We need a folding electric multirotor that carries supplies, for crews working on steep farmland and forest tracks where a truck can't follow. It has to take 25 kg, weigh no more than 50 kg at take-off, and carry up to six separate loads that the pilot can drop in any order. Sometimes there's only one heavy load, so any single release point must take the full 25 kg and still let go of it. The loads hang by steel eyes of 8 mm rod and are up to 250 mm tall, eye included. I want 10 minutes of hover with the full load and 25 minutes empty, each with a fifth of the charge left.

It works from a 2.3 m square pad and travels in a van, in a space 1.2 m by 1.2 m and 0.9 m high. One person should open it out and change batteries by hand, without tools and without taking anything off to fold it. It must refuse to start if it isn't properly opened out. If a motor quits on the empty trip home, it still has to come down under control. Expect rain, spray and dust.

We'd build about 100 a year. We're a small machining and sheet-metal shop: we can't lay up carbon, and our bender won't take a tube tighter than about twice its own diameter. Anything electronic you can buy in.

**Design reasoning**

**Six rotors on a 2.3 m pad**

Losing a motor on the empty trip home decides the layout. Four big rotors would fit the pad and hover more efficiently, but with one dead they can no longer hold both balance and heading. Six rotors side by side, 914 mm each, need a ring of at least 914 mm radius, so about 2.74 m tip to tip. I stack them in three coaxial pairs instead. Spread, the craft measures 2.05 by 2.02 m. A fourth arm with two more motors would add about 3.7 kg, which I can't afford. The two rotors of a pair turn opposite ways so that their torques cancel.

The nose rotors stand 690 mm ahead of the centre and the rear ones 449 mm behind it, 551 mm to each side. I expect 28.4 kg empty, so 53.4 kg loaded, or 524 N. With the mass centred, the nose pair carries 449/1,139 of that, 206 N. The whole load on one outer hook is worse: 25 kg at 120 mm toward the nose raises the nose pair to 232 N.

I estimate 200 N per pair at 2,750 rpm and 4.7 N m per rotor, and 335 N at 3,550 rpm and 7.9 N m. The 232 N case then asks 4.7 × 232/200 = 5.5 N m. A direct-drive outrunner at 100 rpm/V gives 5.7 N m at 60 A and 9 N m peak, so no gearbox is needed. Each shaft runs in two sealed 6902 bearings. All three pairs together could reach 1,005 N, 1.9 times the loaded weight; the cap on the packs' current leaves about 940 N, 1.8 times.

**An arm that thrust holds shut**

Pull-off arms would need heavy plugs that are parted on every trip, and leave parts lying on the grass, so the arms fold down 60 degrees. Further down, the rear arms would meet the legs. The hinge pin lies 33.5 mm under the tube's axis. Full thrust makes 335 N × 0.47 m = 157 N m about it, and that presses the faces above the pin together. A pin over the tube would leave the lock to hold all of this.

So the lock only has to carry the arm's own weight, 15 N m at rest. It is an over-centre lever with two bowed links set to 1 kN. Their line passes 73 mm from the hinge pin, which gives 73 N m, nearly five times the arm's weight. The lever rests 5 degrees past dead centre, and a sprung catch on it hooks under a nose in the socket. A switch in the socket sees the hook only when it is home, and the flight controller won't arm without it.

Three disc springs press friction washers on the hinge. At a friction of 0.35, still to be tested, 3 kN on two faces of 6.1 mm mean radius gives 13 N m of drag: not enough to hold a level arm, but enough to slow it and keep it folded.

The arm tube is 45 × 1.2 mm 6061. Where it leaves the socket it sees 335 N × 425 mm / 1,761 mm³ = 81 MPa. Carbon would be lighter and stiffer, but the shop can't lay it up. Socket and root are milled from 7075. The root sits between two 2.5 mm plates 63 mm apart, with a 6 mm dowel in each plate to take the arm's moment in shear.

All six pod halves are made alike, and turned over for the lower side. Each houses a speed controller under a finned lid. The arm's cables run inside the tube, with slack coiled there, and slide over a rounded guide at the fold.

**Batteries on the flanks, cargo below**

One big pack under the belly would take height from the cargo and weigh over 8 kg in the hand. Two packs of 4.1 kg drop into sheet cages on the flanks, and a plunger snaps in behind each. Together they hold 40 Ah at 52 V. Loaded hover takes about 6.7 kW at the shafts; at 80% efficiency that is 160 A. Full thrust takes 6 × 7.9 N m × 372 rad/s = 17.6 kW at the shafts, which is 390 to 420 A depending on efficiency. The packs peak at 400 A, so it can last only seconds and has to be tested. Beyond that a pack could cut out in the air, so the flight controller is set to hold each pack to 190 A, as read by the pack's own management board. Shared evenly, that is 380 A and costs 2 to 6% of full thrust, and more when the two share unevenly or run low. Whether the cap acts before a pack's protection does has to be tested.

The six hooks hang at the ends of three square rails. The outer rails' release pins stand 300 mm above the ground, which clears a 250 mm load. The hook's mouth is 10 mm wide for the 8 mm eye. A linear servo draws a 4 mm pin out of it. With 245 N hanging and dry friction of 0.35 at the eye and the aluminium lip, and 0.1 in the lined bush, the pin needs about 140 N; the servo is rated at 200 N and peaks at 300 N. Its 17 mm stroke clears the mouth by 1 mm and takes 3.4 s.

A 48 × 7 mm yoke of 7075 carries the outer rails. Beside the middle rail, the full load on one outer hook bends it to 67 MPa and twists it to 81 MPa in shear, 155 MPa combined. The rail itself sees about 59 MPa at its bolt holes.

**Legs the bender can make**

The legs are 30 × 1.2 mm tube on a 65 mm bend radius, against the bender's limit of about 60 mm, bent soft and then heat-treated to T6. The arch in the middle of each skid has a 33 mm radius, which would stretch the tube's outside by 15/33 = 45%. It is therefore printed in nylon and bonded in, with the joints inside the foam dampers. The dampers sit mostly on the legs' own tube, and bars tie the legs together, so the much softer arch carries little of the landing load. Moulded tee shells join bars and legs, with pegs that enter both tubes so that the joint doesn't rely on grip.

At 100 craft a year, most metal pieces are milled, turned, sawn or laser-cut. The canopy is vacuum formed, and being plastic it lets the satellite antennas work beneath it. The tees repay moulds, since each craft takes sixteen shells in four shapes.

**Building and mending it**

Roots, posts and cage brackets go on the lower plate first, then legs, bars, power board and rack, then the deck with its electronics. Arms are built on the bench and pinned on. Canopy, cages and propellers follow, and the packs come last. Holes in the hub plate reach the hub screws, so a balanced propeller comes off whole; two holes in the rotor cap then reach the motor's screws.

**Check against the brief**

- Payload 25 kg: met on thrust, with 1.44 times in hand at the worst pair. Hovering there takes 5.5 of the motor's rated 5.7 N m, too close for an estimate, so its heating must be measured.
- Take-off mass 50 kg: missed, at about 53.4 kg. Within 50 kg it carries 21.6 kg. Aluminium tubes and plates are the price of no carbon, and the figure holds only with light pouch cells. The straight tubes and the plates weigh about 2.6 kg, so bought carbon, at 1.6 g/cm³ against 2.7, would save only about 1.1 of the 3.4 kg. Would you rather have less cargo or a heavier craft?
- Six separate drops: met by six independent releases.
- Full load on any hook: met on the hook's strength. Its 10 × 8 mm back loses 4 mm to the hanger thread, and 245 N × 34 mm / 64 mm³ = 130 MPa there, against about 276 MPa yield, so it bears 2.1 g. A 6 mm back would see 231 MPa, and a 1.2 g gust would use up its margin. The rail's 1.5 mm wall under the hanger screw's head still needs a pull test, and fatigue at the hook's thread must be worked out.
- Letting go under 25 kg: to be tested; friction is my assumption.
- Eyes and load height: met, with a 10 mm mouth and about 300 mm of height.
- Hover: 32 Ah / 160 A = 12 minutes loaded and about 31 empty. Both to be tested.
- Pad: met, 2.05 by 2.02 m.
- Van space: met, about 1.01 m square and 0.79 m high, within 1.2 and 0.9 m.
- Opening out and battery change by hand: met, with no tools or loose parts. An arm takes about (15 + 13) N m / 0.47 m = 60 N to raise and its lever about 20 N to shut; a pack weighs 4.1 kg.
- No start unless locked: the switches provide it for the arms; to be tested. Nothing in the model detects a blade left folded, so a check for that has to be added.
- Motor loss when empty: a lone rotor gives about 168 N and the nose needs 110 N. To be tested. Loaded, the nose needs 206 N, so the pilot must drop the cargo. That could hit someone, so loaded flights must keep to routes that are clear of people. In the 3.4 s of a release the craft sinks about 11 m, so low down this doesn't save it: that needs a faster release or stronger rotors.
- Rain, spray and dust: to be tested. The floor plate is shut but for one sealed cable hole, and a foam dam stops water from the nose notch. But the gap between plate and canopy, 42 mm at the nose, lets spray in under the deck, and the canopy's notches for the rear arms leave 5.5 mm open above it. Both must be sealed.
- 100 a year: the processes suit it.

The arm rings at an estimated 25 Hz, and the slowest hover turns at 30 Hz. That gap is small, so blades come as balanced pairs and the arm needs a tap test. No lift motor has a fuse, because a blown one would stop the motor.

The weight waits for your answer. The model below has no cure for it yet, nor the seals and the blade check, and can't be released for building without them.

design.py (build123d, millimetres) builds the pieces and their assembly, and ends with product, the parts list, where each made piece names the folder of its shop programs. Its other words: bodies: what moves as one, the first standing still; joins: how the copies of a body hold; joints: a tree, each at 0 in the pose drawn; stops: copies that meet at the end of a range; loops: pins that close a linkage; springs: their two ends; cables: drawn only; order: each copy with the way it comes from, and how far; show: about six seconds of the product at work; carries: the load of its use; yearly: how many are made in a year; spec: the ratings, loads, sizes and flows of such a product; drives: what moves each axis; tools: tool points with their payload; balances: it walks, flies, swims or balances. Part 1 of 4:

FILE: design.py
"""Folding coaxial three-arm carrier drone, about 53.4 kg at take-off with its full load, with two batteries and a rack of six load releases.

The nose arm points to -x. Sizes of an arm count from its axis: x outward, z up.
"""

import functools
import math

from build123d import *


# ---------------------------------------------------------------- layout
ARM_Z = 674
NOSE_POD_X = -690
REAR_POD_X, REAR_POD_Y, REAR_ARM_ANGLE = 449, 551, 50
ARM_LENGTH = 478  # joint face to rotor axis
HUB_ANGLE, BLADE_LAG = -38.5, 4.5
FLANK_ANGLE = 20  # the body's sides and the batteries toe in toward the nose
LEAD_IN = 0.4
DOWEL_PRESS, DOWEL_PLAY = 0.02, 0.05  # reamers under and over a dowel's size

CLEAR = {3: 3.4, 4: 4.5, 5: 5.5, 6: 6.6}
PITCH = {3: 0.5, 4: 0.7, 5: 0.8, 6: 1, 8: 1.25}
WASHERS = {5: (10, 5.3, 1), 6: (12, 6.4, 1.6), 8: (16, 8.4, 1.6)}  # ISO 7089

# ---------------------------------------------------------------- arm root and fold (x from the joint face)
ROOT_LENGTH, ROOT_WIDTH, ROOT_TOP, ROOT_BOTTOM = 72, 50, 26, -37
ROOT_SCREW_X, ROOT_SCREW_Y, ROOT_THREAD = (-35, -64), 16, 5
ROOT_DOWEL_X, ROOT_DOWEL = -49.5, (6, 8)  # one in each plate takes the arm's moment in shear
ROOT_ROOM_WIDTH, ROOT_ROOM_TOP, ROOT_ROOM_BOTTOM, ROOT_ROOM_R, ROOT_WALL = 45, 20, -31, 8.5, 7
CABLE_BORE, GUIDE_BORE, GUIDE_THROAT, GUIDE_FLANGE = 28, 36, 26, 1.5
HINGE_X, HINGE_Z, HINGE_D, KNUCKLE_R, TONGUE_WIDTH = 8, -33.5, 8, 8, 28
# Three nested DIN 2093 A disc springs press 3 kN on a friction washer at each side of the tongue. That brakes the fold with 13 N m, against the
# 15 N m of the level arm: an arm that is let go stops before its heel, and stays folded.
FRICTION_WASHER, PRESSURE_FLANGE, PRESSURE_BUSH_D, HINGE_PLAY = 1.6, 2, 11, 0.4
HINGE_SPRING, HINGE_SPRING_FREE, HINGE_SPRING_FITTED, HINGE_SPRINGS = (16, 8.2, 0.9), 1.25, 1, 3
SHOULDER, SHOULDER_SHORT = 55, 0.6  # the pin's shoulder ends inside the cheek, so that the locknut sets the springs
HEEL = (7, 12)  # the folded arm rests on the root's chin, this far under the pin
FOLD = 60  # beyond it the rear arms would meet the legs
SOCKET_LENGTH, SOCKET_D, SOCKET_BLOCK, SOCKET_FLOOR = 53, 52, 16, 3
SOCKET_DOWEL_X, SOCKET_DOWEL_LENGTH = 44, 6  # two dowels clock the tube and back up its bond, clear of the cables
BOND_GAP = 0.1
LOCK_X, LOCK_Z, LOCK_RISE, LOCK_SPAN = -14, 36, 15, 33  # link pin on the root; the lever's pivot lies LOCK_SPAN up the slope
LOCK_CRANK, PAST_CENTRE, LOCK_PIN_D = 42, 5, 5
LEVER_LENGTH, LEVER_BODY, LEVER_WIDTH, LEVER_R, EAR_WIDTH = 102, 72, 18, 6, 8
LEVER_FORK, LEVER_ROOF, LEVER_LEDGE = 7, 3, 8.5  # the lever is a channel; its roof starts behind the fork and rests on the ear's ledge
LINK_EYE, LINK_WIDTH, LINK_THICK, LINK_PLAY = 10, 6.5, 3, 0.15
LINK_BOW = 9  # bowed, the two links are a spring: 0.35 mm and 240 MPa at 1 kN
KEEPER, KEEPER_FACE, KEEPER_FLOOR, KEEPER_R, KEEPER_TOP = (33.5, 37), 55, 31, 2.6, 41  # the nose in the ear under which the safety catch hooks
CATCH_PLAY, CATCH_SWING = 0.3, 9  # a thumb on the tail frees the hook, against the way that the lever opens
CATCH_SPRING_AT, CATCH_SPRING_SEATS, CATCH_POCKET_D = 31, (-5.5, 4), 6.2
CATCH_SPRING_D, CATCH_WIRE, CATCH_COILS, CATCH_SPRING_FREE = 5.5, 0.8, 5, 11.7  # 15 N
SWITCH_X, SWITCH_D, SWITCH_LENGTH = 30.5, 4, 12  # it sees the hook only when that is home under the nose
ROOT_EAR, ROOT_EAR_R = 12, 8.5
BUSH_D, BUSH_THROW, BUSH_FLANGE_D, BUSH_FLATS = 9, 0.6, 13, 10  # an eccentric bush sets the links' pull

# ---------------------------------------------------------------- arm tube and pod (x from the rotor axis)
TUBE_D, TUBE_WALL = 45, 1.2
POD_IN, POD_OUT, POD_WIDTH, POD_NOSE_R, POD_CORNER_R = -88, 58, 70, 26, 6
POD_FLOOR, POD_TOP, POD_WALL, LID_THICK = 23, 45, 1.5, 3
SADDLE_X, SADDLE_WIDTH, SADDLE_GAP, POD_SCREW_Y = 25, 10, 0.1, 29  # the halves nip the tube by this gap, and then meet
MOTOR_SCREW_X, LID_SCREW_X, POD_BOSS_R = 12, -82, 4.5
CABLE_SLOT, DOWEL_D, DOWEL_LENGTH = (26, 20), 4, 8
FIN_X, FIN_HEIGHT, FIN_THICK, FIN_PITCH, FINS = (-87, -60), 13, 2, 6.5, 7
ESC_X, ESC_WIDTH, ESC_HEIGHT, ESC_SCREW_X = (-74, 44), 44, 13, (-68, 40)
PHASE_X, PHASE_PITCH, PHASE_D, PHASE_SLOT = 27, 6.5, 5.5, (22, 9)
BULLET_X, BULLET_Y, BULLET_Z = (-34, -16), (-12.5, 12.5, 18.5), 29.5  # the motor's leads bend under the controller and plug in here
LAMP_D, LAMP_HEIGHT, LAMP_Z, LAMP_HOLE = 20, 6, 36.5, 3
CAP_D, CAP_HEIGHT, CAP_SPIGOT, CAP_WALL = 52, 17, 12, 2.5

# ---------------------------------------------------------------- motor (z from the arm's axis, for the upper one)
MOTOR_D, MOTOR_Z = 112, POD_TOP + LID_THICK
FOOT_D, FLANGE_Z, VENTS, VENT_D, VENT_R = 74, (52, 55), 36, 5, 51
STATOR_D, STATOR_Z, STATOR_SEAT_D, STATOR_SEAT_Z, STATOR_SLOTS = 102, (63, 79), 36, 66, 36
BASE_NECK_D, BASE_TOP, BASE_LIP_D = 40, 82, 24
BEARING_D, BEARING_BORE, BEARING_WIDTH, BEARING_Z = 28, 15, 7, (53, 73)  # 6902
SHAFT_HEAD_D, SHAFT_HEAD, SHAFT_TOP, SPIGOT_BORE = 19, 3, 91.5, 22
RING_Z, RING_WALL, MAGNETS, MAGNET_THICK = (57, 84), 2, 42, 2.4
CAP_RIM_Z, CAP_CROWN_Z, CAP_BOSS_D, CAP_LIP, CAP_ROOF_Z = 87, 91, 44, 4, 85
BEARING_GRIP, BEARING_BOND = 0.01, 0.02  # the shaft is ground to k5; the outer rings are bonded in their seat
WAVE_SPRING, WAVE_FREE = (27.6, 23, 2), 3.5  # its 60 N preload both bearings while the bond sets
ACCESS_D = 8  # a hole that passes an M4 screw's head

# ---------------------------------------------------------------- propeller
HUB_Z, HUB_THICK, HUB_WIDTH, HUB_PILOT_D, HUB_PILOT, HUB_CIRCLE = 93, 5, 34, 20, 3, 32
PIVOT_X, POST_D, HUB_PLATE, HUB_PLATE_D, HUB_PLATE_HOLE = 40, 12, 3, 44, 7.5
BLADE_ROOT_R, BLADE_ROOT_THICK, BLADE_NECK, BLADE_WASHER, BLADE_PLAY = 14, 6, 19, 1, 0.3
DISC_SPRING, DISC_FREE, DISC_FITTED = (25, 12.2, 0.7), 1.6, 1.2  # DIN 2093 C; its 480 N set each blade's friction
BLADE_FOLD, BLADE_LAND, LOWER_RISE = 90, 0.9, 0.4  # the lower blades rise less, to keep clear of the arm
# station from the pivot, leading edge ahead, its height, chord, twist, thickness, squareness of the section
BLADE_ROWS = [
    (18, 13.9, 0, 27.8, 0, 5.9, 1), (34, 14, 1, 29, 4, 5.8, 0.7), (52, 16, 4, 42, 13, 5.3, 0.3), (72, 18, 6, 59, 19, 4.8, 0),
    (94, 19, 7, 69, 21, 4.5, 0), (120, 19, 8, 70, 20, 4.5, 0), (155, 18, 8, 64, 18, 4.4, 0), (200, 17, 8, 57, 15, 4.2, 0),
    (250, 16, 8, 50, 12, 3.8, 0), (300, 15, 7, 43, 10, 3.4, 0), (345, 14, 7, 37, 8, 3, 0), (380, 13, 7, 33, 7, 2.6, 0),
    (403, 11, 8, 28, 6, 2.3, 0), (417, 5, 9, 18, 6, 2, 0)]

# ---------------------------------------------------------------- body
PLATE_THICK = 2.5
FLOOR_Z, DECK_Z = ARM_Z + ROOT_BOTTOM, ARM_Z + ROOT_TOP  # the faces of the plates that lie on the roots
PLATE_FLANK, PLATE_CORNER, PLATE_TAIL, PLATE_NOSE, PLATE_REACH = 129, 177, 172, -178, -28
POST_SPAN, POST_OUT, POST_THICK, POST_DEPTH, CANOPY_SCREW_Z = 50, 124, 10, 6, 668
STANDOFF_X, STANDOFF_Y, STANDOFF_D = 158, 50, 10
CANOPY_Z, CANOPY_TOP, CANOPY_R, CANOPY_WALL, CANOPY_DRAFT = 638, 768, 24, 2.1, 3
CANOPY_NOSE, CANOPY_TAIL, CANOPY_FLANK, CANOPY_CORNER = 222, 182, 136, 187
SHOULDER_OUT, SHOULDER_Z, SHOULDER_SLOPE = 130, 728, 23
NOTCH_WIDTH, NOSE_NOTCH_X, NOTCH_R, REAR_NOTCH_Z = 55, -186, 10, 708
PIN_NOTCH_WIDTH, PIN_NOTCH_Z = 76, 650  # clears the nose arm's hinge pin
LEAD_D, LEAD_PITCH, LEAD_ALONG, LEAD_OUT = 12, 12.6, 52, 85
LEAD_SLOT, DATA_LEAD_OFF = (48, 24), 6  # a battery plug passes the slot; the data lead lies under the two power leads
DAM_X, DAM_THICK, DAM_WIDTH = -164, 6, 150

# ---------------------------------------------------------------- landing gear (x and height in the plane of a loop)
LEG_D, LEG_WALL, LEG_LEAN, LEG_RAKE = 30, 1.2, 25, 19
SKID_Y, SKID_HALF, SKID_R = 343, 334, 65
ARCH_HALF, ARCH_HEIGHT, ARCH_R = 62, 113, 33
ARCH_END, ARCH_SPIGOT, ARCH_WALL = 130, 36, 2  # the joint lies inside the damper
DAMPER_D, DAMPER_LENGTH, DAMPER_X, DAMPER_GROOVES, DAMPER_PITCH = 70, 116, 172, 3, 31
LEG_SOCKET_LENGTH, LEG_SOCKET_D, LEG_HEAD, LEG_END, LEG_BOLT = 66, 35, (36, 58, 24), 24, 47
LEG_SCREW_X, LEG_SCREW_Y = 4, 23
BAR_D, BAR_WALL, CROSS_BAR_UP, SIDE_BAR_UP, BAR_SHORT = 25, 1.2, 333, 432, 24
TEE_LENGTH, TEE_BRANCH, TEE_WALL, TEE_GAP, TEE_BOSS_D = 72, 54, 2.5, 0.5, 9
TEE_PEG_D, TEE_PEG, TEE_PEG_OUT, PEG_HOLE = 6, 3, 42, 6.2  # pegs in the shells enter leg and bar, and carry the load
TEE_SCREW, TEE_CAP_BOSS, TEE_BASE_BOSS = (4.2, 16), (4, CLEAR[4]), (12.5, 3.35)  # a boss's height and hole

# ---------------------------------------------------------------- batteries (x along the flank, y inward from the cage's back)
CAGE_ALONG, CAGE_OUT = 30, 138
CAGE_WIDTH, CAGE_DEPTH, CAGE_Z, CAGE_TOP, CAGE_SHEET, CAGE_BEND_R = 180, 95, 458, 705, 1.5, 1.5
WINDOW_WIDTH, WINDOW_Z = 160, (646, 699)
HEX_FLATS, HEX_PITCH, HEX_TOP, HEX_ROWS = 22, 46, 620, 7
SIDE_HEX_FLATS, SIDE_HEX_OUT, SIDE_HEX_PITCH, SIDE_HEX_TOP, SIDE_HEX_ROWS = 16, 20, 19, 668, 11
BRACKET_LENGTH, BRACKET_LEG, BRACKET_WALL, BRACKET_SCREW_IN, LATCH_Z, LATCH_STROKE = 120, 50, 5, 40, 606, 6
PAD_THICK, CAGE_SETTING, LIFT_OUT, LIFT_SIZE = 4, 2, 58, (80, 36)  # fingers push a battery up through floor and pad
PACK_WIDTH, PACK_DEPTH, PACK_TOP, PACK_PLAY = 175, 86, 690, 1
PACK_TAPER, RUNNER_RAMP = (6, 17), 14  # the pack's foot finds the cage and pushes the plunger back
PLUG_SIZE, PLUG_NOSE, PLUG_PIN, PLUG_PLAY = (42, 20, 22), (38, 16, 14), (8, 11), 0.3

# ---------------------------------------------------------------- load rack and camera
CLAMP_WIDTH, CLAMP_THICK, CLAMP_HEIGHT, CLAMP_SCREW, CLAMP_GAP = 48, 16, 18, 18, 0.5
RAIL, RAIL_WALL, RAIL_X, RAIL_TOP, OUTER_RAIL_HALF, MIDDLE_RAIL_HALF = 25, 1.5, 120, 363, 256, 186
YOKE_WIDTH, YOKE_THICK, YOKE_R, YOKE_CROWN, YOKE_FOOT, YOKE_END = 48, 7, 7, 60, 102, 133  # 25 kg on one outer hook stress it to 155 MPa
RAIL_PLATE = (21, 48, 4)  # it leads the screws' pull into the rail's side walls
HOOK_IN, HOOK_THICK, HOOK_LENGTH, HOOK_BACK, HOOK_DROP, HOOK_NOSE, HOOK_MOUTH = 6, 10, 108, 8, 48, 36, (11, 21)  # x inward from the hook's nose
HANGER_X, SERVO_SCREW_X, PIN_DROP, PIN_D, PIN_STROKE = 50, (72, 98), 38, 4, 17
PIN_BUSH = (5.5, PIN_D + 0.05, 10)
SERVO_SIZE, RACK_BOX, RACK_BOX_SCREW = (72, 28, 41), (110, 44, 105), 35
CAMERA_D, CAMERA_LENGTH, CAMERA_PITCH, CAMERA_RISE, CAMERA_AHEAD = 62, 78, 35, 49, 33

# ---------------------------------------------------------------- electronics
CLINCH_HOLE, PILLAR, BOARD_CORNER = 4.2, 8, 3  # self-clinching M3 nuts and pillars
SPACER = PILLAR - PLATE_THICK
POWER_X, POWER_SIZE, POWER_HOLES, POWER_THICK = 10, (124, 104), (114, 94), 2
FRONT_SOCKET_Y, SIDE_SOCKET_X, SUPPLY_SOCKET_Y, STUD_X, STUD_Y, STUD_HEIGHT = 13, (-38, -14), 12, (8, 44), 41, 13.5
STUD_PINS, STUD_PIN_PITCH, STUD_PIN_HOLE = 5, 2.54, 1.475  # a press-fit terminal's square of pins
SIGNAL_X, SIGNAL_SIZE, SIGNAL_HOLES, SIGNAL_THICK = -78, (84, 64), (76, 56), 1.6
PILOT_X, PILOT_SIZE, PILOT_HOLES, ISOLATOR = 16, (72, 50, 22), (84, 36), (10, 8)
RADIO_X, RADIO_SIZE, RADIO_HOLES = 124, (56, 48, 20), 68
REGULATOR_X, REGULATOR_Y, REGULATOR_SIZE, REGULATOR_HOLES = 132, 22, (40, 36, 16), 52
GNSS_AT, GNSS_SIZE, COMPASS_SIZE = (98, 76), (40, 13), (48, 22, 14)
AERIALS, AERIAL_SIZE, AERIAL_STUD = ((160, 0), (-160, 45)), (10, 115), 10  # upright under the belly, at tail and nose
LEAD_WINDOW, SIGNAL_WINDOW = ((36, 63.5), (58, 65)), ((-78, 54), (70, 26))  # a driver reaches the battery terminals through the first
FLOOR_HOLE_X, FLOOR_HOLE, FLOOR_LEAD_R, FLOOR_LEAD_D, FLOOR_LEADS = -100, 22, 6, 4, 5
WINDOW_R, GROMMET_WALL, GROMMET_GRIP = 10, 1.5, 0.4
SIGNAL_SOCKET_PITCH, PILOT_SOCKET_Y = 22, 11

MIN = (Align.CENTER, Align.CENTER, Align.MIN)
MAX = (Align.CENTER, Align.CENTER, Align.MAX)


def sin(a):
    return math.sin(math.radians(a))


def cos(a):
    return math.cos(math.radians(a))


def tan(a):
    return math.tan(math.radians(a))


def polar(r, a, about=(0, 0)):
    return about[0] + r * cos(a), about[1] + r * sin(a)


def point(place, x=0, y=0, z=0):
    """Where a point of a placed piece lies."""
    return tuple((place * Pos(x, y, z)).position)


def way(place, x=0, y=0, z=1):
    """Where a direction of a placed piece points."""
    return tuple((Vector(point(place, x, y, z)) - Vector(point(place))).normalized())


# ---------------------------------------------------------------- sizes and places that follow
SIDES = (-1, 1)
PODS = [Pos(NOSE_POD_X, 0, ARM_Z) * Rot(0, 0, 180)] + [Pos(REAR_POD_X, s * REAR_POD_Y, ARM_Z) * Rot(0, 0, s * REAR_ARM_ANGLE) for s in SIDES]
ROOTS = [p * Pos(-ARM_LENGTH, 0, 0) for p in PODS]
MOTORS = [p * Rot(turn, 0, 0) for p in PODS for turn in (0, 180)]  # upper, lower, upper, ...
HUBS = [m * Rot(0, 0, HUB_ANGLE * (-1) ** k) for k, m in enumerate(MOTORS)]
POST_HEIGHT = BLADE_ROOT_THICK + 2 * BLADE_WASHER + DISC_FITTED
BLADE_Z = HUB_Z + HUB_THICK + BLADE_WASHER + BLADE_ROOT_THICK / 2
HUB_TOP = HUB_Z + HUB_THICK + POST_HEIGHT
BLADE_ENDS = ((0, -BLADE_LAG), (180, BLADE_LAG))
BLADES = {up: [p * Rot(0, 0, HUB_ANGLE + a) * Pos(PIVOT_X, 0, up * BLADE_Z) * Rot(0, 0, lag) for p in PODS for a, lag in BLADE_ENDS] for up in SIDES}
HUB_SCREWS = [polar(HUB_CIRCLE / 2, 45 + 90 * k) for k in range(4)]
MOTOR_SCREWS = [(i * MOTOR_SCREW_X, j * POD_SCREW_Y) for i in SIDES for j in SIDES]
LID_SCREWS = [(LID_SCREW_X, j * POD_SCREW_Y) for j in SIDES]
PHASES = [(PHASE_X, k * PHASE_PITCH) for k in (-1, 0, 1)]
ROOT_SCREWS = [(x, j * ROOT_SCREW_Y) for x in ROOT_SCREW_X for j in SIDES]
TUBE_START = SOCKET_FLOOR + GUIDE_FLANGE - ARM_LENGTH

LEVER_AT = polar(LOCK_SPAN, LOCK_RISE, (LOCK_X, LOCK_Z))
CRANK_AT = polar(LOCK_CRANK, LOCK_RISE - PAST_CENTRE, LEVER_AT)
LINK_LENGTH = math.dist((LOCK_X, LOCK_Z), CRANK_AT)
LINK_RISE = math.degrees(math.atan2(CRANK_AT[1] - LOCK_Z, CRANK_AT[0] - LOCK_X))
BUSH_AT = polar(BUSH_THROW, LINK_RISE + 90, (LOCK_X, LOCK_Z))  # in the middle of its setting, its thick wall under the set screw
LOCK_GRIP = LEVER_WIDTH + 2 * (LINK_THICK + LINK_PLAY)

SKID_Z = DAMPER_D / 2
LOOPS = [Rot(0, 0, turn) * Pos(0, -SKID_Y, SKID_Z) * Rot(90 - LEG_LEAN, 0, 0) for turn in (0, 180)]
UNDER_Z = FLOOR_Z - PLATE_THICK
LEG_UP = (UNDER_Z - SKID_Z) / cos(LEG_LEAN)
LEG_TILT = math.degrees(math.acos(cos(LEG_RAKE) * cos(LEG_LEAN)))
LEGS = [(loop, s) for loop in LOOPS for s in SIDES]


def leg_x(up):
    return SKID_HALF - up * tan(LEG_RAKE)


def leg_point(loop, s, up):
    return Vector(point(loop, s * leg_x(up), up))


def leg_way(loop, s):
    """Up along a leg."""
    return Vector(way(loop, -s * sin(LEG_RAKE), cos(LEG_RAKE), 0))


def leg_frame(loop, s):
    """At the top of a leg: z up the leg, y level, x away from the body."""
    up = leg_way(loop, s)
    return Location(Plane(leg_point(loop, s, LEG_UP), x_dir=up * up.Z - Vector(0, 0, 1), z_dir=up)) * Rot(0, 0, 180)


def tee_frame(loop, s, up, bar):
    """At a joint of leg and bar: x up the leg, the bar toward +y."""
    leg = leg_way(loop, s)
    return Location(Plane(leg_point(loop, s, up), x_dir=leg, z_dir=leg.cross(Vector(bar))))


LEG_TOPS = [leg_frame(*leg) for leg in LEGS]
LEG_FACE = Rot(0, LEG_TILT, 0)  # the socket's face on the plate
CROSS_TEES = [tee_frame(loop, s, CROSS_BAR_UP, (0, -math.copysign(1, point(loop)[1]), 0)) for loop, s in LEGS]
SIDE_TEES = [tee_frame(loop, s, SIDE_BAR_UP, way(loop, -s, 0, 0)) for loop, s in LEGS]
CROSS_ANGLE = math.degrees(math.acos(cos(LEG_RAKE) * sin(LEG_LEAN)))
SIDE_ANGLE = 90 - LEG_RAKE
CROSS_X, CROSS_Y, CROSS_Z = (abs(v) for v in leg_point(*LEGS[0], CROSS_BAR_UP))
SIDE_X, SIDE_Y, SIDE_Z = (abs(v) for v in leg_point(*LEGS[0], SIDE_BAR_UP))

FLANKS = [Pos(*polar(CAGE_ALONG, s * FLANK_ANGLE)) * Rot(0, 0, s * FLANK_ANGLE + 90 * (s + 1)) for s in SIDES]  # x along, y inward, from the centre
CAGES = [f * Pos(0, -CAGE_OUT, 0) for f in FLANKS]
BRACKET_SCREWS = [(s * HEX_PITCH / (row + 1), HEX_TOP - row * HEX_PITCH / 2) for row in (0, 1) for s in SIDES]  # behind holes of the cage's front
SADDLE_ALONG, SADDLE_OUT = SIDE_Y * sin(FLANK_ANGLE) - CAGE_ALONG, SIDE_Y * cos(FLANK_ANGLE) - CAGE_OUT
PACK_Z = CAGE_Z + CAGE_SHEET + PAD_THICK
PACK_BACK = CAGE_DEPTH - CAGE_SHEET - PACK_PLAY - PACK_DEPTH
PACK_OUT = PACK_BACK + PACK_DEPTH / 2
LEAD_Z = SHOULDER_Z + (SHOULDER_OUT - LEAD_OUT) * tan(SHOULDER_SLOPE)
GROMMETS = [f * Pos(s * (CAGE_ALONG - LEAD_ALONG), -LEAD_OUT, LEAD_Z) * Rot(SHOULDER_SLOPE, 0, 0) for f, s in zip(FLANKS, SIDES)]
LEAD_SLOTS = [g * Pos(0, 0, -CANOPY_WALL / 2) * Rot(-SHOULDER_SLOPE, 0, 0) for g in GROMMETS]  # upright, in the middle of the wall


def canopy_out(z):
    return CANOPY_FLANK - (z - CANOPY_Z) * tan(CANOPY_DRAFT)


CANOPY_SCREWS = [f * Pos(s * POST_SPAN, -canopy_out(CANOPY_SCREW_Z), CANOPY_SCREW_Z) * Rot(90 - CANOPY_DRAFT, 0, 0) for f in FLANKS for s in SIDES]
POSTS = [f * Pos(s * POST_SPAN, -POST_OUT, FLOOR_Z) for f in FLANKS for s in SIDES]
STANDOFFS = [Pos(STANDOFF_X, s * STANDOFF_Y, FLOOR_Z) for s in SIDES]

MIDDLE_RAIL_TOP = SIDE_Z - CLAMP_HEIGHT
RAILS = [(-RAIL_X, OUTER_RAIL_HALF, RAIL_TOP), (RAIL_X, OUTER_RAIL_HALF, RAIL_TOP), (0, MIDDLE_RAIL_HALF, MIDDLE_RAIL_TOP)]
HOOKS = [Pos(x, s * (half - HOOK_IN), top - RAIL) * Rot(0, 0, -90 * s) for x, half, top in RAILS for s in SIDES]
CAMERA = Pos(-CROSS_X, 0, CROSS_Z) * Rot(0, -CAMERA_PITCH, 0)
COMPASS = Pos(CROSS_X, 0, CROSS_Z)  # on the rear cross bar, 350 from the battery leads and the power board


def grid(x, size):
    return [(x + i * size[0] / 2, j * size[1] / 2) for i in SIDES for j in SIDES]


RADIO_SCREWS = [(RADIO_X + s * RADIO_HOLES / 2, 0) for s in SIDES]
REGULATOR_SCREWS = grid(REGULATOR_X, (REGULATOR_HOLES, 2 * REGULATOR_Y))
DECK_NUTS = grid(PILOT_X, PILOT_HOLES) + RADIO_SCREWS
FLOOR_CLINCHES, DECK_CLINCHES = grid(POWER_X, POWER_HOLES) + REGULATOR_SCREWS, grid(SIGNAL_X, SIGNAL_HOLES) + DECK_NUTS
PLATE_DOWELS = [point(root, ROOT_DOWEL_X)[:2] for root in ROOTS]
DECK_TOP = DECK_Z + PLATE_THICK


# ================================================================ features
def turned(profile, mode=Mode.ADD):
    """Revolves a profile of (radius, z) about z."""
    with BuildSketch(Plane.XZ, mode=Mode.PRIVATE) as section:
        Polygon(*profile, align=None)
    revolve(Plane.XZ * section.sketch_local, Axis.Z, mode=mode)


def bore(at, along, d, depth, lead_in=0.0):
    """A hole from a point along a direction, with a chamfer at its mouth."""
    with Locations(Plane(at, z_dir=along)):
        Cylinder(d / 2, depth, align=MIN, mode=Mode.SUBTRACT)
        if lead_in:
            Cone(d / 2 + lead_in, d / 2, lead_in, align=MIN, mode=Mode.SUBTRACT)


def tap_depths(d, thread):
    """How deep the tap goes, and the drill."""
    return thread, thread + 3 * PITCH[d]


def tapped(at, along, d, thread):
    """A blind thread, and the core hole below it."""
    bore(at, along, d, thread)
    bore(at, along, d - PITCH[d], tap_depths(d, thread)[1])


def block(x, y, z, mode=Mode.ADD):
    """A box between the limits (from, to) on each axis."""
    with Locations((sum(x) / 2, sum(y) / 2, sum(z) / 2)):
        Box(abs(x[1] - x[0]), abs(y[1] - y[0]), abs(z[1] - z[0]), mode=mode)


def both(size):
    return -size / 2, size / 2


def corners(sketch, *near):
    """The vertices of a sketch that lie nearest to these points."""
    return [min(sketch.vertices(), key=lambda v: math.dist((v.X, v.Y), p)) for p in near]


def make_ring(outside, inside, height):
    with BuildPart() as ring:
        Cylinder(outside / 2, height, align=MIN)
        Hole(inside / 2)
    return ring.part


# ================================================================ frame
def plate_outline():
    """The wedge inside the canopy, with a tongue for each arm root."""
    flank = lambda x: (PLATE_FLANK + x * sin(FLANK_ANGLE)) / cos(FLANK_ANGLE)
    corner = lambda x: (PLATE_CORNER - x * cos(REAR_ARM_ANGLE)) / sin(REAR_ARM_ANGLE)
    widest = (corner(0) - flank(0)) / (tan(FLANK_ANGLE) + 1 / tan(REAR_ARM_ANGLE))
    half = [(PLATE_NOSE, flank(PLATE_NOSE)), (widest, flank(widest)), (PLATE_TAIL, corner(PLATE_TAIL))]
    with BuildSketch(mode=Mode.PRIVATE) as outline:
        Polygon(*[(x, -y) for x, y in half], *half[::-1], align=None)
        fillet(outline.vertices(), 18)
        for root in ROOTS:
            with Locations(Pos(0, 0, -ARM_Z) * root * Pos((PLATE_REACH - ROOT_LENGTH) / 2, 0)):
                RectangleRounded(ROOT_LENGTH + PLATE_REACH, ROOT_WIDTH, 3)
        with Locations([point(root, x, y)[:2] for root in ROOTS for x, y in ROOT_SCREWS]):
            Circle(CLEAR[ROOT_THREAD] / 2, mode=Mode.SUBTRACT)
        with Locations([point(post)[:2] for post in POSTS + STANDOFFS]):
            Circle(CLEAR[4] / 2, mode=Mode.SUBTRACT)
        with Locations(PLATE_DOWELS):
            Circle((ROOT_DOWEL[0] + DOWEL_PLAY) / 2, mode=Mode.SUBTRACT)
    return outline.sketch_local


def make_lower_plate():
    with BuildPart() as plate:
        with BuildSketch():
            add(plate_outline())
            with Locations([point(top * LEG_FACE, LEG_SCREW_X, s * LEG_SCREW_Y)[:2] for top in LEG_TOPS for s in SIDES]):
                Circle(CLEAR[5] / 2, mode=Mode.SUBTRACT)
            with Locations([point(cage, 0, BRACKET_SCREW_IN)[:2] for cage in CAGES]):
                Circle(CLEAR[5] / 2, mode=Mode.SUBTRACT)
            with Locations((FLOOR_HOLE_X, 0)):  # the leads of camera, compass and rack; the rest of the floor is shut against spray
                Circle(FLOOR_HOLE / 2, mode=Mode.SUBTRACT)
            with Locations(*AERIALS):
                Circle(CLEAR[6] / 2, mode=Mode.SUBTRACT)
            with Locations(FLOOR_CLINCHES):
                Circle(CLINCH_HOLE / 2, mode=Mode.SUBTRACT)
        extrude(amount=PLATE_THICK)
    return plate.part


def make_upper_plate():
    with BuildPart() as plate:
        with BuildSketch():
            add(plate_outline())
            for (x, y), size in (LEAD_WINDOW, SIGNAL_WINDOW):
                with Locations((x, y), (x, -y)):
                    RectangleRounded(*size, WINDOW_R, mode=Mode.SUBTRACT)
            with Locations((SIGNAL_X, 0)):
                RectangleRounded(SIGNAL_HOLES[0] - 18, SIGNAL_HOLES[1] - 14, 10, mode=Mode.SUBTRACT)
            with Locations((PILOT_X, 0)):
                RectangleRounded(PILOT_HOLES[0] - 22, PILOT_HOLES[1] + 8, 10, mode=Mode.SUBTRACT)
            with Locations(DECK_CLINCHES):
                Circle(CLINCH_HOLE / 2, mode=Mode.SUBTRACT)
        extrude(amount=PLATE_THICK)
    return plate.part


def rounded_layers(size, r, layers):
    """Stacks rounded rectangles, each (grown by, from z, to z), and opens a way for cables through them."""
    for grow, low, high in layers:
        with BuildSketch(Plane.XY.offset(low), mode=Mode.PRIVATE) as layer:
            RectangleRounded(size[0] + 2 * grow, size[1] + 2 * grow, r + grow)
            RectangleRounded(size[0] - 2 * GROMMET_WALL, size[1] - 2 * GROMMET_WALL, r - GROMMET_WALL, mode=Mode.SUBTRACT)
        extrude(Pos(0, 0, low) * layer.sketch_local, amount=high - low)


def make_trim(window):  # guards the cables in a window of a plate
    with BuildPart() as trim:
        rounded_layers(window[1], WINDOW_R, ((1.2, -1, 0), (0, 0, PLATE_THICK), (2, PLATE_THICK, PLATE_THICK + 1)))
    return trim.part


FLOOR_WAYS = [polar(FLOOR_LEAD_R, 360 / FLOOR_LEADS * k) for k in range(FLOOR_LEADS)]


def make_floor_grommet():  # it seals and grips the leads that leave the body
    r = FLOOR_HOLE / 2
    with BuildPart() as grommet:
        turned([(0, -2), (r - 0.5, -2), (r + 1.2, 0), (r, 0), (r, PLATE_THICK), (r + 2.5, PLATE_THICK), (r + 1, PLATE_THICK + 2), (0, PLATE_THICK + 2)])
        with Locations(FLOOR_WAYS):
            Hole(FLOOR_LEAD_D / 2)
    return grommet.part


POST_LENGTH = DECK_Z - FLOOR_Z
POST_THREAD = 11


def post_face(z):
    """The y of a post's outer face, on which the canopy lies."""
    return POST_OUT - canopy_out(FLOOR_Z + z) + CANOPY_WALL / cos(CANOPY_DRAFT)


POST_CROSS = Pos(0, POST_OUT - canopy_out(CANOPY_SCREW_Z), CANOPY_SCREW_Z - FLOOR_Z) * Rot(90 - CANOPY_DRAFT, 0, 0) * Pos(0, 0, -CANOPY_WALL)


def make_side_post():
    with BuildPart() as post:
        with BuildSketch(Plane.YZ):
            Polygon((post_face(0), 0), (POST_DEPTH, 0), (POST_DEPTH, POST_LENGTH), (post_face(POST_LENGTH), POST_LENGTH), align=None)
        extrude(amount=POST_THICK / 2, both=True)
        tapped((0, 0, 0), (0, 0, 1), 4, POST_THREAD)
        tapped((0, 0, POST_LENGTH), (0, 0, -1), 4, POST_THREAD)
        bore(point(POST_CROSS, 0, 0, 1), way(POST_CROSS, 0, 0, -1), 4, 20)
    return post.part


def make_standoff():
    r = STANDOFF_D / 2
    with BuildPart() as standoff:
        turned([(0, 0), (r - LEAD_IN, 0), (r, LEAD_IN), (r, POST_LENGTH - LEAD_IN), (r - LEAD_IN, POST_LENGTH), (0, POST_LENGTH)])
        tapped((0, 0, 0), (0, 0, 1), 4, POST_THREAD)
        tapped((0, 0, POST_LENGTH), (0, 0, -1), 4, POST_THREAD)
    return standoff.part


# facets of the canopy: the way each faces in plan, how far out and how high a point of it lies, its slope
CANOPY_FACETS = [
    (0, 0, CANOPY_TOP, 0),
    (180, CANOPY_NOSE, CANOPY_Z, 90 - CANOPY_DRAFT), (180, 0, CANOPY_TOP, 9), (180, 218, 707, 21),
    (0, CANOPY_TAIL, CANOPY_Z, 90 - CANOPY_DRAFT),
    *[facet for s in SIDES for facet in (
        (s * (90 + FLANK_ANGLE), CANOPY_FLANK, CANOPY_Z, 90 - CANOPY_DRAFT), (s * (90 + FLANK_ANGLE), SHOULDER_OUT, SHOULDER_Z, SHOULDER_SLOPE),
        (s * REAR_ARM_ANGLE, CANOPY_CORNER, CANOPY_Z, 90 - CANOPY_DRAFT), (s * REAR_ARM_ANGLE, 180, SHOULDER_Z, 28))]]


@functools.cache
def canopy_body(inset=0.0):
    """The canopy as a solid, running on below its rim: facets blended with one radius."""
    with BuildPart() as body:
        block((-300, 300), (-300, 300), (CANOPY_Z - 20, CANOPY_TOP))
        for toward, out, z, slope in CANOPY_FACETS:
            normal = Vector(*polar(sin(slope), toward), cos(slope))
            split(bisect_by=Plane(Vector(*polar(out, toward), z) - normal * CANOPY_R, z_dir=normal), keep=Keep.BOTTOM)
        offset(amount=CANOPY_R - inset, kind=Kind.ARC)
    return body.part


def make_canopy():
    outside, inside = canopy_body(), canopy_body(CANOPY_WALL)
    with BuildPart() as canopy:
        add(outside)
        add(inside, mode=Mode.SUBTRACT)
        split(bisect_by=Plane.XY.offset(CANOPY_Z))
        with BuildSketch(Plane.XY.offset(CANOPY_Z)):
            with Locations((NOSE_NOTCH_X - 30, 0)):
                RectangleRounded(60, NOTCH_WIDTH, NOTCH_R)
        extrude(amount=CANOPY_TOP - CANOPY_Z, mode=Mode.SUBTRACT)
        block((-CANOPY_NOSE - 1, NOSE_NOTCH_X), both(PIN_NOTCH_WIDTH), (CANOPY_Z, PIN_NOTCH_Z), Mode.SUBTRACT)
        for root in ROOTS[1:]:
            with Locations(root):
                block((-ROOT_LENGTH, 0), both(NOTCH_WIDTH), (CANOPY_Z - ARM_Z - 1, REAR_NOTCH_Z - ARM_Z), Mode.SUBTRACT)
        for place in CANOPY_SCREWS:
            bore(point(place, 0, 0, 2), way(place, 0, 0, -1), CLEAR[4], 8)
        with BuildSketch(*[Plane(place) for place in LEAD_SLOTS]):
            SlotOverall(*LEAD_SLOT)
        extrude(amount=LEAD_SLOT[1] / 2, both=True, mode=Mode.SUBTRACT)
    return canopy.part


def make_nose_dam():  # squeezed between deck and canopy, it stops the rain that enters by the nose notch
    plane, inside = Plane.YZ.offset(DAM_X), canopy_body(CANOPY_WALL)
    with BuildPart() as dam:
        roof = plane.to_local_coords(section(inside, plane, mode=Mode.PRIVATE))
        with BuildSketch(plane):
            add(roof)
            with Locations((0, DECK_TOP)):
                Rectangle(DAM_WIDTH, CANOPY_TOP - DECK_TOP, align=(Align.CENTER, Align.MIN), mode=Mode.INTERSECT)
        extrude(amount=DAM_THICK / 2, both=True)
    return dam.part


# ================================================================ arm fold
CHIN_Z = HINGE_Z - HEEL[1] - 0.5


def make_arm_root():
    (ear_x, ear_z), ear_r = BUSH_AT, ROOT_EAR_R
    with BuildPart() as root:
        block((-ROOT_LENGTH, 0), both(ROOT_WIDTH), (ROOT_BOTTOM, ROOT_TOP))
        with BuildSketch(Plane.XZ):
            with Locations((HINGE_X, HINGE_Z)):
                Circle(KNUCKLE_R)
            Polygon((0, CHIN_Z), polar(KNUCKLE_R, -70, (HINGE_X, HINGE_Z)), (HINGE_X, HINGE_Z + KNUCKLE_R), (0, HINGE_Z + KNUCKLE_R), align=None)
        extrude(amount=TONGUE_WIDTH / 2, both=True)
        with BuildSketch(Plane.XZ) as chin:
            Polygon((PLATE_REACH, ROOT_BOTTOM + 1), (PLATE_REACH, ROOT_BOTTOM), (-22, ROOT_BOTTOM), (-8, CHIN_Z), (0, CHIN_Z), (0, ROOT_BOTTOM + 1), align=None)
            fillet(corners(chin.sketch_local, (-22, ROOT_BOTTOM)), 6)
        extrude(amount=ROOT_WIDTH / 2, both=True)
        with BuildSketch(Plane.XZ) as ear:
            with Locations(BUSH_AT):
                Circle(ear_r)
            Polygon((-ROOT_LENGTH / 2, ROOT_TOP - 2), (0, ROOT_TOP - 2), (0, ROOT_TOP), (ear_x + ear_r, ROOT_TOP), (ear_x + ear_r, ear_z),
                    (ear_x - ear_r, ear_z), (ear_x - ear_r, ROOT_TOP), (-ROOT_LENGTH / 2, ROOT_TOP), align=None)
            fillet(corners(ear.sketch_local, (ear_x + ear_r, ROOT_TOP), (ear_x - ear_r, ROOT_TOP)), 5.2)
        extrude(amount=ROOT_EAR / 2, both=True)
        with BuildSketch(Plane.YZ.offset(-ROOT_LENGTH)):
            with Locations((0, (ROOT_ROOM_TOP + ROOT_ROOM_BOTTOM) / 2)):
                RectangleRounded(ROOT_ROOM_WIDTH, ROOT_ROOM_TOP - ROOT_ROOM_BOTTOM, ROOT_ROOM_R)
        extrude(amount=ROOT_LENGTH - ROOT_WALL, mode=Mode.SUBTRACT)
        bore((0, 0, 0), (-1, 0, 0), CABLE_BORE, ROOT_WALL + 1, LEAD_IN)
        bore((HINGE_X, TONGUE_WIDTH / 2, HINGE_Z), (0, -1, 0), HINGE_D, TONGUE_WIDTH, LEAD_IN)
        bore((ear_x, ROOT_EAR / 2, ear_z), (0, -1, 0), BUSH_D, ROOT_EAR, LEAD_IN)
        bore((ear_x, 0, ear_z), (0, 0, 1), 4, ear_r + 1)  # the bush's set screw
        bore((ROOT_DOWEL_X, 0, ROOT_TOP), (0, 0, -1), ROOT_DOWEL[0] - DOWEL_PRESS, ROOT_TOP - ROOT_BOTTOM)
        for x, y in ROOT_SCREWS:
            bore((x, y, ROOT_TOP), (0, 0, -1), ROOT_THREAD, ROOT_TOP - ROOT_BOTTOM)
    return root.part


BUSH_FLANGE = (LEVER_WIDTH - ROOT_EAR) / 2


def make_lock_bush():  # a 10 mm spanner turns it
    r, end = (BUSH_D - PIN_PLAY) / 2, BUSH_FLANGE - LEVER_WIDTH
    with BuildPart() as bush:
        turned([(0, BUSH_FLANGE), (0, end), (r - LEAD_IN, end), (r, end + LEAD_IN), (r, 0), (BUSH_FLANGE_D / 2, 0), (BUSH_FLANGE_D / 2, BUSH_FLANGE)])
        Box(2 * BUSH_FLANGE_D, BUSH_FLATS, 2 * LEVER_WIDTH, mode=Mode.INTERSECT)
        bore((BUSH_THROW, 0, BUSH_FLANGE), (0, 0, -1), LOCK_PIN_D, LEVER_WIDTH, LEAD_IN)
    return bush.part


WIRE_Y, WIRE_Z, WIRE_D, SIGNAL_D, SWITCH_LEAD_Y, SWITCH_LEAD_D = 5.5, 6, 5, 3, -10.5, 2


def make_harness_grommet():  # it grips the arm's cables where they enter the fold
    r = CABLE_BORE / 2
    with BuildPart() as grommet:
        turned([(0, 0), (0, -2), (r + 0.9, -2), (r + 0.9, 0), (r + GROMMET_GRIP / 2, 0), (r + GROMMET_GRIP / 2, ROOT_WALL - 2), (r - 0.5, ROOT_WALL - 1), (0, ROOT_WALL - 1)])
        for up in SIDES:
            for k, d in ((-1, WIRE_D), (0, SIGNAL_D), (1, WIRE_D)):
                bore((up * WIRE_Z, k * WIRE_Y, -2), (0, 0, 1), d, ROOT_WALL + 1)
        bore((0, SWITCH_LEAD_Y, -2), (0, 0, 1), SWITCH_LEAD_D, ROOT_WALL + 1)
    return grommet.part


def make_cable_guide():  # the loom slides over its round lip as the arm folds; the tube's end holds it on the socket's floor
    r, flange, lip = GUIDE_BORE / 2 - 0.15, TUBE_D / 2 - 0.15, (GUIDE_BORE - GUIDE_THROAT) / 2 - 0.5
    with BuildPart() as guide:
        with BuildSketch(Plane.XZ):
            with BuildLine():
                low, high = (GUIDE_THROAT / 2 + lip, 0.2), (GUIDE_THROAT / 2 + lip, 0.2 + 2 * lip)
                Polyline(low, (r, low[1]), (r, SOCKET_FLOOR), (flange, SOCKET_FLOOR), (flange, SOCKET_FLOOR + GUIDE_FLANGE), (r + 1, SOCKET_FLOOR + GUIDE_FLANGE), (r + 1, high[1]), high)
                ThreePointArc(high, (GUIDE_THROAT / 2, 0.2 + lip), low)
            make_face()
        revolve(axis=Axis.Z)
    return guide.part


def lever_point(along, up):
    """A point of the shut lever, in the socket's side view."""
    return polar(up, LOCK_RISE + 90, polar(along, LOCK_RISE, LEVER_AT))


CHEEK_R = KNUCKLE_R - 0.3
BRAKE_Y = TONGUE_WIDTH / 2 + FRICTION_WASHER
CLEVIS = (-BRAKE_Y, BRAKE_Y + PRESSURE_FLANGE + HINGE_PLAY)
KEEPER_FOOT = (KEEPER[0] + (KEEPER[1] - KEEPER_FLOOR) / tan(KEEPER_FACE), KEEPER_FLOOR)


def make_arm_socket():
    half, hinge = ROOT_WIDTH / 2, (HINGE_X, HINGE_Z)
    heel = [polar(under, FOLD - 90, polar(HINGE_X, 180 + FOLD, hinge)) for under in HEEL]
    with BuildPart() as socket:
        with BuildSketch(Plane.YZ):
            Circle(SOCKET_D / 2)
            Rectangle(ROOT_WIDTH, ROOT_WIDTH, mode=Mode.INTERSECT)
        extrude(amount=SOCKET_LENGTH)
        with BuildSketch(Plane.XZ):
            with Locations(hinge):
                Circle(CHEEK_R)
            Polygon((0, half), (0, -half + 2), polar(CHEEK_R, 170, hinge), hinge, polar(CHEEK_R, 180 + FOLD, hinge), *heel, (SOCKET_BLOCK, heel[1][1] + 3), (SOCKET_BLOCK, half), align=None)
        extrude(amount=half, both=True)
        block((-1, SOCKET_BLOCK + 1), CLEVIS, (-half, CHIN_Z - 5), Mode.SUBTRACT)
        with BuildSketch(Plane.XZ) as ear:
            with Locations(LEVER_AT):
                Circle(LEVER_R)
            ledge, root = lever_point(LEVER_LEDGE, LEVER_ROOF), lever_point(math.sqrt(LEVER_R ** 2 - LEVER_ROOF ** 2), LEVER_ROOF)  # the lever rests here, past its dead centre
            horn = KEEPER[0] + KEEPER_TOP - KEEPER[1]  # the hook rides down the horn's ramp and snaps under the nose
            foot, notch, waist = (horn + 6, half), (LEVER_AT[0] + 4, KEEPER_FLOOR), (LEVER_AT[0] - LEVER_R, KEEPER[1] - 2)
            Polygon((0, half - 1), (SOCKET_LENGTH, half - 1), (SOCKET_LENGTH, half), foot, (horn + 2, KEEPER_TOP), (horn, KEEPER_TOP), KEEPER, KEEPER_FOOT, notch, ledge,
                    lever_point(0, LEVER_ROOF), polar(LEVER_R, 180, LEVER_AT), waist, (0, half), align=None)
            fillet(corners(ear.sketch_local, foot, waist), 5.5)
            fillet(corners(ear.sketch_local, KEEPER_FOOT, notch, root), KEEPER_R)
        extrude(amount=EAR_WIDTH / 2, both=True)
        bore((SOCKET_LENGTH, 0, 0), (-1, 0, 0), TUBE_D + BOND_GAP, SOCKET_LENGTH - SOCKET_FLOOR, LEAD_IN)
        bore((0, 0, 0), (1, 0, 0), GUIDE_BORE, SOCKET_FLOOR + 1)
        bore((HINGE_X, half, HINGE_Z), (0, -1, 0), HINGE_D, ROOT_WIDTH)
        bore((HINGE_X, half, HINGE_Z), (0, -1, 0), PRESSURE_BUSH_D, half, LEAD_IN)
        bore((LEVER_AT[0], EAR_WIDTH / 2, LEVER_AT[1]), (0, -1, 0), LOCK_PIN_D - DOWEL_PRESS, EAR_WIDTH, LEAD_IN)
        bore((SOCKET_DOWEL_X, half, 0), (0, -1, 0), DOWEL_D - DOWEL_PRESS, ROOT_WIDTH)
        bore((SWITCH_X, 0, KEEPER_FLOOR), (0, 0, -1), SWITCH_D + DOWEL_PLAY, SWITCH_LENGTH)
    return socket.part


HINGE_HEAD_Y = SHOULDER + SHOULDER_SHORT - ROOT_WIDTH / 2
HINGE_SPRING_Y = [HINGE_HEAD_Y - WASHERS[8][2] - k * HINGE_SPRING[2] for k in range(HINGE_SPRINGS)]
PRESSURE_BUSH_LENGTH, PRESSURE_KEY = HINGE_SPRING_Y[-1] - HINGE_SPRING_FITTED - BRAKE_Y, -HINGE_Z - ROOT_WIDTH / 2 - 0.1


def make_pressure_bush():  # it slides in one cheek and hands the springs' force to the friction washers; its square side keys it to the socket
    r, end = (PRESSURE_BUSH_D - PIN_PLAY) / 2, PRESSURE_BUSH_LENGTH
    with BuildPart() as bush:
        with BuildSketch():
            Circle(CHEEK_R)
            Rectangle(2 * CHEEK_R, PRESSURE_KEY, align=(Align.CENTER, Align.MAX))
        extrude(amount=PRESSURE_FLANGE)
        turned([(0, PRESSURE_FLANGE), (r, PRESSURE_FLANGE), (r, end - LEAD_IN), (r - LEAD_IN, end), (0, end)])
        Hole(HINGE_D / 2)
    return bush.part


def make_friction_washer():  # its chamfer leads the socket's cheeks on
    (outside, inside, _), lead = WASHERS[8], 0.5
    with BuildPart() as washer:
        turned([(inside / 2, 0), (outside / 2, 0), (outside / 2, FRICTION_WASHER - lead), (outside / 2 - lead, FRICTION_WASHER), (inside / 2, FRICTION_WASHER)])
    return washer.part


LEVER_PIVOT_D, LEVER_SLOT, LEVER_BELLY = LOCK_PIN_D + DOWEL_PLAY, EAR_WIDTH + 2 * LINK_PLAY, -9


def make_lock_lever():
    with BuildPart() as lever:
        with BuildSketch(Plane.XZ) as side:
            with BuildLine():
                Polyline((0, -LEVER_R), (LEVER_BODY / 3, -LEVER_R), (LOCK_CRANK, LEVER_BELLY), (LEVER_BODY - 8, -3), (LEVER_BODY - 1, -7), (LEVER_BODY + 2, -7),
                         (LEVER_BODY + 4, LEVER_R - 1), (LEVER_BODY, LEVER_R), (0, LEVER_R))
                ThreePointArc((0, LEVER_R), (-LEVER_R, 0), (0, -LEVER_R))
            make_face()
            fillet(corners(side.sketch_local, (LEVER_BODY - 8, -3)), 3.5)
        extrude(amount=LEVER_WIDTH / 2, both=True)
        Box(2 * LEVER_FORK, LEVER_SLOT, 4 * LEVER_R, mode=Mode.SUBTRACT)
        block((0, LEVER_LENGTH), both(LEVER_SLOT), (LEVER_BELLY - 1, LEVER_ROOF), Mode.SUBTRACT)
        bore((CATCH_SPRING_AT, 0, CATCH_SPRING_SEATS[1]), (0, 0, -1), CATCH_POCKET_D, LEVER_R)
        bore((0, LEVER_WIDTH / 2, 0), (0, -1, 0), LEVER_PIVOT_D, LEVER_WIDTH, LEAD_IN)
        x, z = polar(LOCK_CRANK, -PAST_CENTRE)
        bore((x, LEVER_WIDTH / 2, z), (0, -1, 0), LOCK_PIN_D, LEVER_WIDTH, LEAD_IN)
    return lever.part

def swung(at, about, angle):
    return polar(math.dist(at, about), math.degrees(math.atan2(at[1] - about[1], at[0] - about[0])) + angle, about)


CATCH_SPRING = Pos(LEVER_AT[0], 0, LEVER_AT[1]) * Rot(0, -LOCK_RISE, 0) * Pos(CATCH_SPRING_AT, 0, CATCH_SPRING_SEATS[0])
CATCH_SPRING_FITTED, CATCH_POCKET = CATCH_SPRING_SEATS[1] - CATCH_SPRING_SEATS[0], 2


def make_lock_catch():
    """The lever's tail: it rocks on the links' pin, and its inner end hooks under the nose in the socket's ear."""
    sole, seat = KEEPER_FLOOR + CATCH_PLAY, CATCH_SPRING_SEATS[0] + CATCH_POCKET
    toe = (KEEPER_FOOT[0] - CATCH_PLAY / tan(KEEPER_FACE / 2), sole)
    throat = polar((KEEPER[1] + 1.6 - sole) / sin(KEEPER_FACE), 180 - KEEPER_FACE, toe)
    pad = [swung(lever_point(along, LEVER_ROOF), CRANK_AT, CATCH_SWING) for along in (18, 13)]  # pressed, it stops on the lever's roof
    valley = [lever_point(CATCH_SPRING_AT + s * 5, seat) for s in (1, -1)]
    under = [(18, -6), (CATCH_SPRING_AT, -8.5), (LOCK_CRANK + 2, LEVER_BELLY), (LEVER_BODY - 8, -2), (LEVER_LENGTH - 12, -1), (LEVER_LENGTH, 3)]
    over = [(LEVER_LENGTH - 1, 6), (LEVER_LENGTH - 12, 2.5), (LEVER_BODY + 4, LEVER_ROOF), (LEVER_BODY - 4, LEVER_ROOF), (LOCK_CRANK - 2, 1)]
    with BuildPart() as catch:
        with BuildSketch(Plane.XZ) as side:
            Polygon((SWITCH_X - SWITCH_D / 2, sole), toe, throat, *[lever_point(*p) for p in under + over], *valley, *pad, (SWITCH_X - 1.5, KEEPER[1] + 1), align=None)
            fillet(corners(side.sketch_local, toe), KEEPER_R - CATCH_PLAY)
            fillet(corners(side.sketch_local, throat, *valley), 1.6)
        extrude(amount=EAR_WIDTH / 2, both=True)
        bore(point(CATCH_SPRING), way(CATCH_SPRING), CATCH_POCKET_D, 2 * CATCH_POCKET)
        bore((CRANK_AT[0], EAR_WIDTH / 2, CRANK_AT[1]), (0, -1, 0), LEVER_PIVOT_D, EAR_WIDTH, LEAD_IN)
    return catch.part


def make_catch_spring():
    return make_ring(CATCH_SPRING_D, CATCH_SPRING_D - 2 * CATCH_WIRE, CATCH_SPRING_FITTED)


def make_lock_link():
    eyes = (0, 0), (LINK_LENGTH, 0)
    with BuildPart() as link:
        with BuildSketch() as outline:
            with BuildLine(mode=Mode.PRIVATE) as bow:
                SagittaArc(*eyes, -LINK_BOW)
            SlotArc(bow.wire(), LINK_WIDTH)
            with Locations(*eyes):
                Circle(LINK_EYE / 2)
            fillet([v for v in outline.vertices() if 0 < v.X < LINK_LENGTH and v.Y < LINK_WIDTH / 2], 3)
            with Locations(*eyes):
                Circle(LOCK_PIN_D / 2, mode=Mode.SUBTRACT)
        extrude(amount=LINK_THICK)
    return link.part


PIN_PLAY = 0.04
LOCK_PIN_HEAD, CLIP_GROOVE, LOCK_PIN_TIP = (8, 1.5), (4, 0.75), 1.5  # the groove takes a DIN 6799 clip


def make_lock_pin():
    r, (head_d, head), (groove_d, groove) = (LOCK_PIN_D - PIN_PLAY) / 2, LOCK_PIN_HEAD, CLIP_GROOVE
    end = -LOCK_GRIP - groove - LOCK_PIN_TIP
    with BuildPart() as pin:
        turned([(0, head), (0, end), (r - LEAD_IN, end), (r, end + LEAD_IN), (r, -LOCK_GRIP - groove), (groove_d / 2, -LOCK_GRIP - groove),
                (groove_d / 2, -LOCK_GRIP), (r, -LOCK_GRIP), (r, 0), (head_d / 2, 0), (head_d / 2, head)])
    return pin.part


# ================================================================ arm and pod
# With its pod the arm rings at about 25 Hz, under the 30 Hz of the slowest hover; the blades are balanced to 20 g mm, 0.7 N at that speed.
def make_arm_tube():
    with BuildPart() as tube:
        with BuildSketch(Plane.YZ.offset(TUBE_START)):
            Circle(TUBE_D / 2)
            Circle(TUBE_D / 2 - TUBE_WALL, mode=Mode.SUBTRACT)
        extrude(amount=POD_OUT - TUBE_START)
        with BuildSketch():
            RectangleRounded(*CABLE_SLOT, 5)
            with Locations((-SADDLE_X, 0)):
                Circle((DOWEL_D + DOWEL_PLAY) / 2)
        extrude(amount=TUBE_D, both=True, mode=Mode.SUBTRACT)
        bore((SOCKET_DOWEL_X - ARM_LENGTH, TUBE_D, 0), (0, -1, 0), DOWEL_D + DOWEL_PLAY, 2 * TUBE_D)
        bore((SWITCH_X - ARM_LENGTH, 0, 0), (0, 0, 1), SWITCH_D + 0.5, TUBE_D)
    return tube.part


def pod_outline(inset=0.0):
    with BuildSketch(mode=Mode.PRIVATE) as outline:
        with Locations(((POD_IN + POD_OUT) / 2, 0)):
            Rectangle(POD_OUT - POD_IN - 2 * inset, POD_WIDTH - 2 * inset)
        fillet(outline.vertices().group_by(Axis.X)[-1], POD_NOSE_R - inset)
        fillet(outline.vertices().group_by(Axis.X)[0], POD_CORNER_R - inset)
    return outline.sketch_local


POD_THREAD, CLAMP_THREAD = 12, 14
DOWEL_TOP = TUBE_D / 2 - 2 + DOWEL_LENGTH


def pod_room():
    """The controller's room, between the screw bosses."""
    inner = POD_SCREW_Y - POD_BOSS_R
    with BuildSketch(mode=Mode.PRIVATE) as room:
        add(pod_outline(POD_WALL))
        for s in SIDES:
            with Locations((0, s * POD_WIDTH / 2)):
                Rectangle(2 * (MOTOR_SCREW_X + POD_BOSS_R), POD_WIDTH - 2 * inner, mode=Mode.SUBTRACT)
            with Locations((POD_IN, s * POD_WIDTH / 2)):
                Rectangle(2 * (LID_SCREW_X + POD_BOSS_R - POD_IN), POD_WIDTH - 2 * inner, mode=Mode.SUBTRACT)
        fillet([v for v in room.vertices() if v.X < MOTOR_SCREW_X + POD_BOSS_R + 1], 3.5)
    return room.sketch_local


def make_pod_half():
    """Controller housing and half of the pinned clamp; the lower one is the same piece turned over."""
    with BuildPart() as half:
        extrude(Pos(0, 0, POD_FLOOR) * pod_outline(), amount=POD_TOP - POD_FLOOR)
        for s in SIDES:
            block((s * SADDLE_X - SADDLE_WIDTH / 2, s * SADDLE_X + SADDLE_WIDTH / 2), both(POD_WIDTH), (SADDLE_GAP, POD_FLOOR))
        bore((POD_IN, 0, 0), (1, 0, 0), TUBE_D, POD_OUT - POD_IN)
        extrude(Pos(0, 0, POD_FLOOR + POD_WALL) * pod_room(), amount=POD_TOP, mode=Mode.SUBTRACT)
        with Locations((-SADDLE_X, 0, POD_FLOOR + POD_WALL)):
            Cylinder(POD_BOSS_R, DOWEL_TOP - POD_FLOOR - POD_WALL, align=MIN)
        with BuildSketch():
            RectangleRounded(*CABLE_SLOT, 5)
            with Locations((-SADDLE_X, 0)):
                Circle((DOWEL_D - DOWEL_PRESS) / 2)
            with Locations([(s * SADDLE_X, POD_SCREW_Y) for s in SIDES]):
                Circle(CLEAR[4] / 2)
        extrude(amount=POD_TOP, mode=Mode.SUBTRACT)
        for s in SIDES:
            tapped((s * SADDLE_X, -POD_SCREW_Y, SADDLE_GAP), (0, 0, 1), 4, CLAMP_THREAD)
        for x, y in MOTOR_SCREWS + LID_SCREWS:
            tapped((x, y, POD_TOP), (0, 0, -1), 4, POD_THREAD)
        bore((POD_OUT, 0, LAMP_Z), (-1, 0, 0), LAMP_HOLE, 2 * POD_WALL)  # the lamp's lead; it vents the lower half
    return half.part


def make_pod_lamp():
    """Position lamp: a domed lens in a raised bezel."""
    r = LAMP_D / 2
    with BuildPart() as lamp:
        with BuildSketch(Plane.XZ):
            with BuildLine():
                Polyline((0, LAMP_HEIGHT), (0, 0), (r, 0), (r, LAMP_HEIGHT - 1), (r - 1, LAMP_HEIGHT), (r - 2, LAMP_HEIGHT), (r - 2.5, LAMP_HEIGHT - 2.5))
                TangentArc((0, LAMP_HEIGHT), (r - 2.5, LAMP_HEIGHT - 2.5), tangent=(1, 0))
            make_face()
        revolve(axis=Axis.Z)
    return lamp.part


def make_slot_grommet():  # it lines the cable slot of pod and tube
    floor = POD_FLOOR + POD_WALL
    with BuildPart() as grommet:
        rounded_layers(CABLE_SLOT, 5, ((GROMMET_GRIP / 2, floor - 6, floor), (1.5, floor, floor + 1)))
    return grommet.part


PILOT_PLAY, SPIGOT_TOP = 0.05, BEARING_Z[0] - WAVE_SPRING[2]
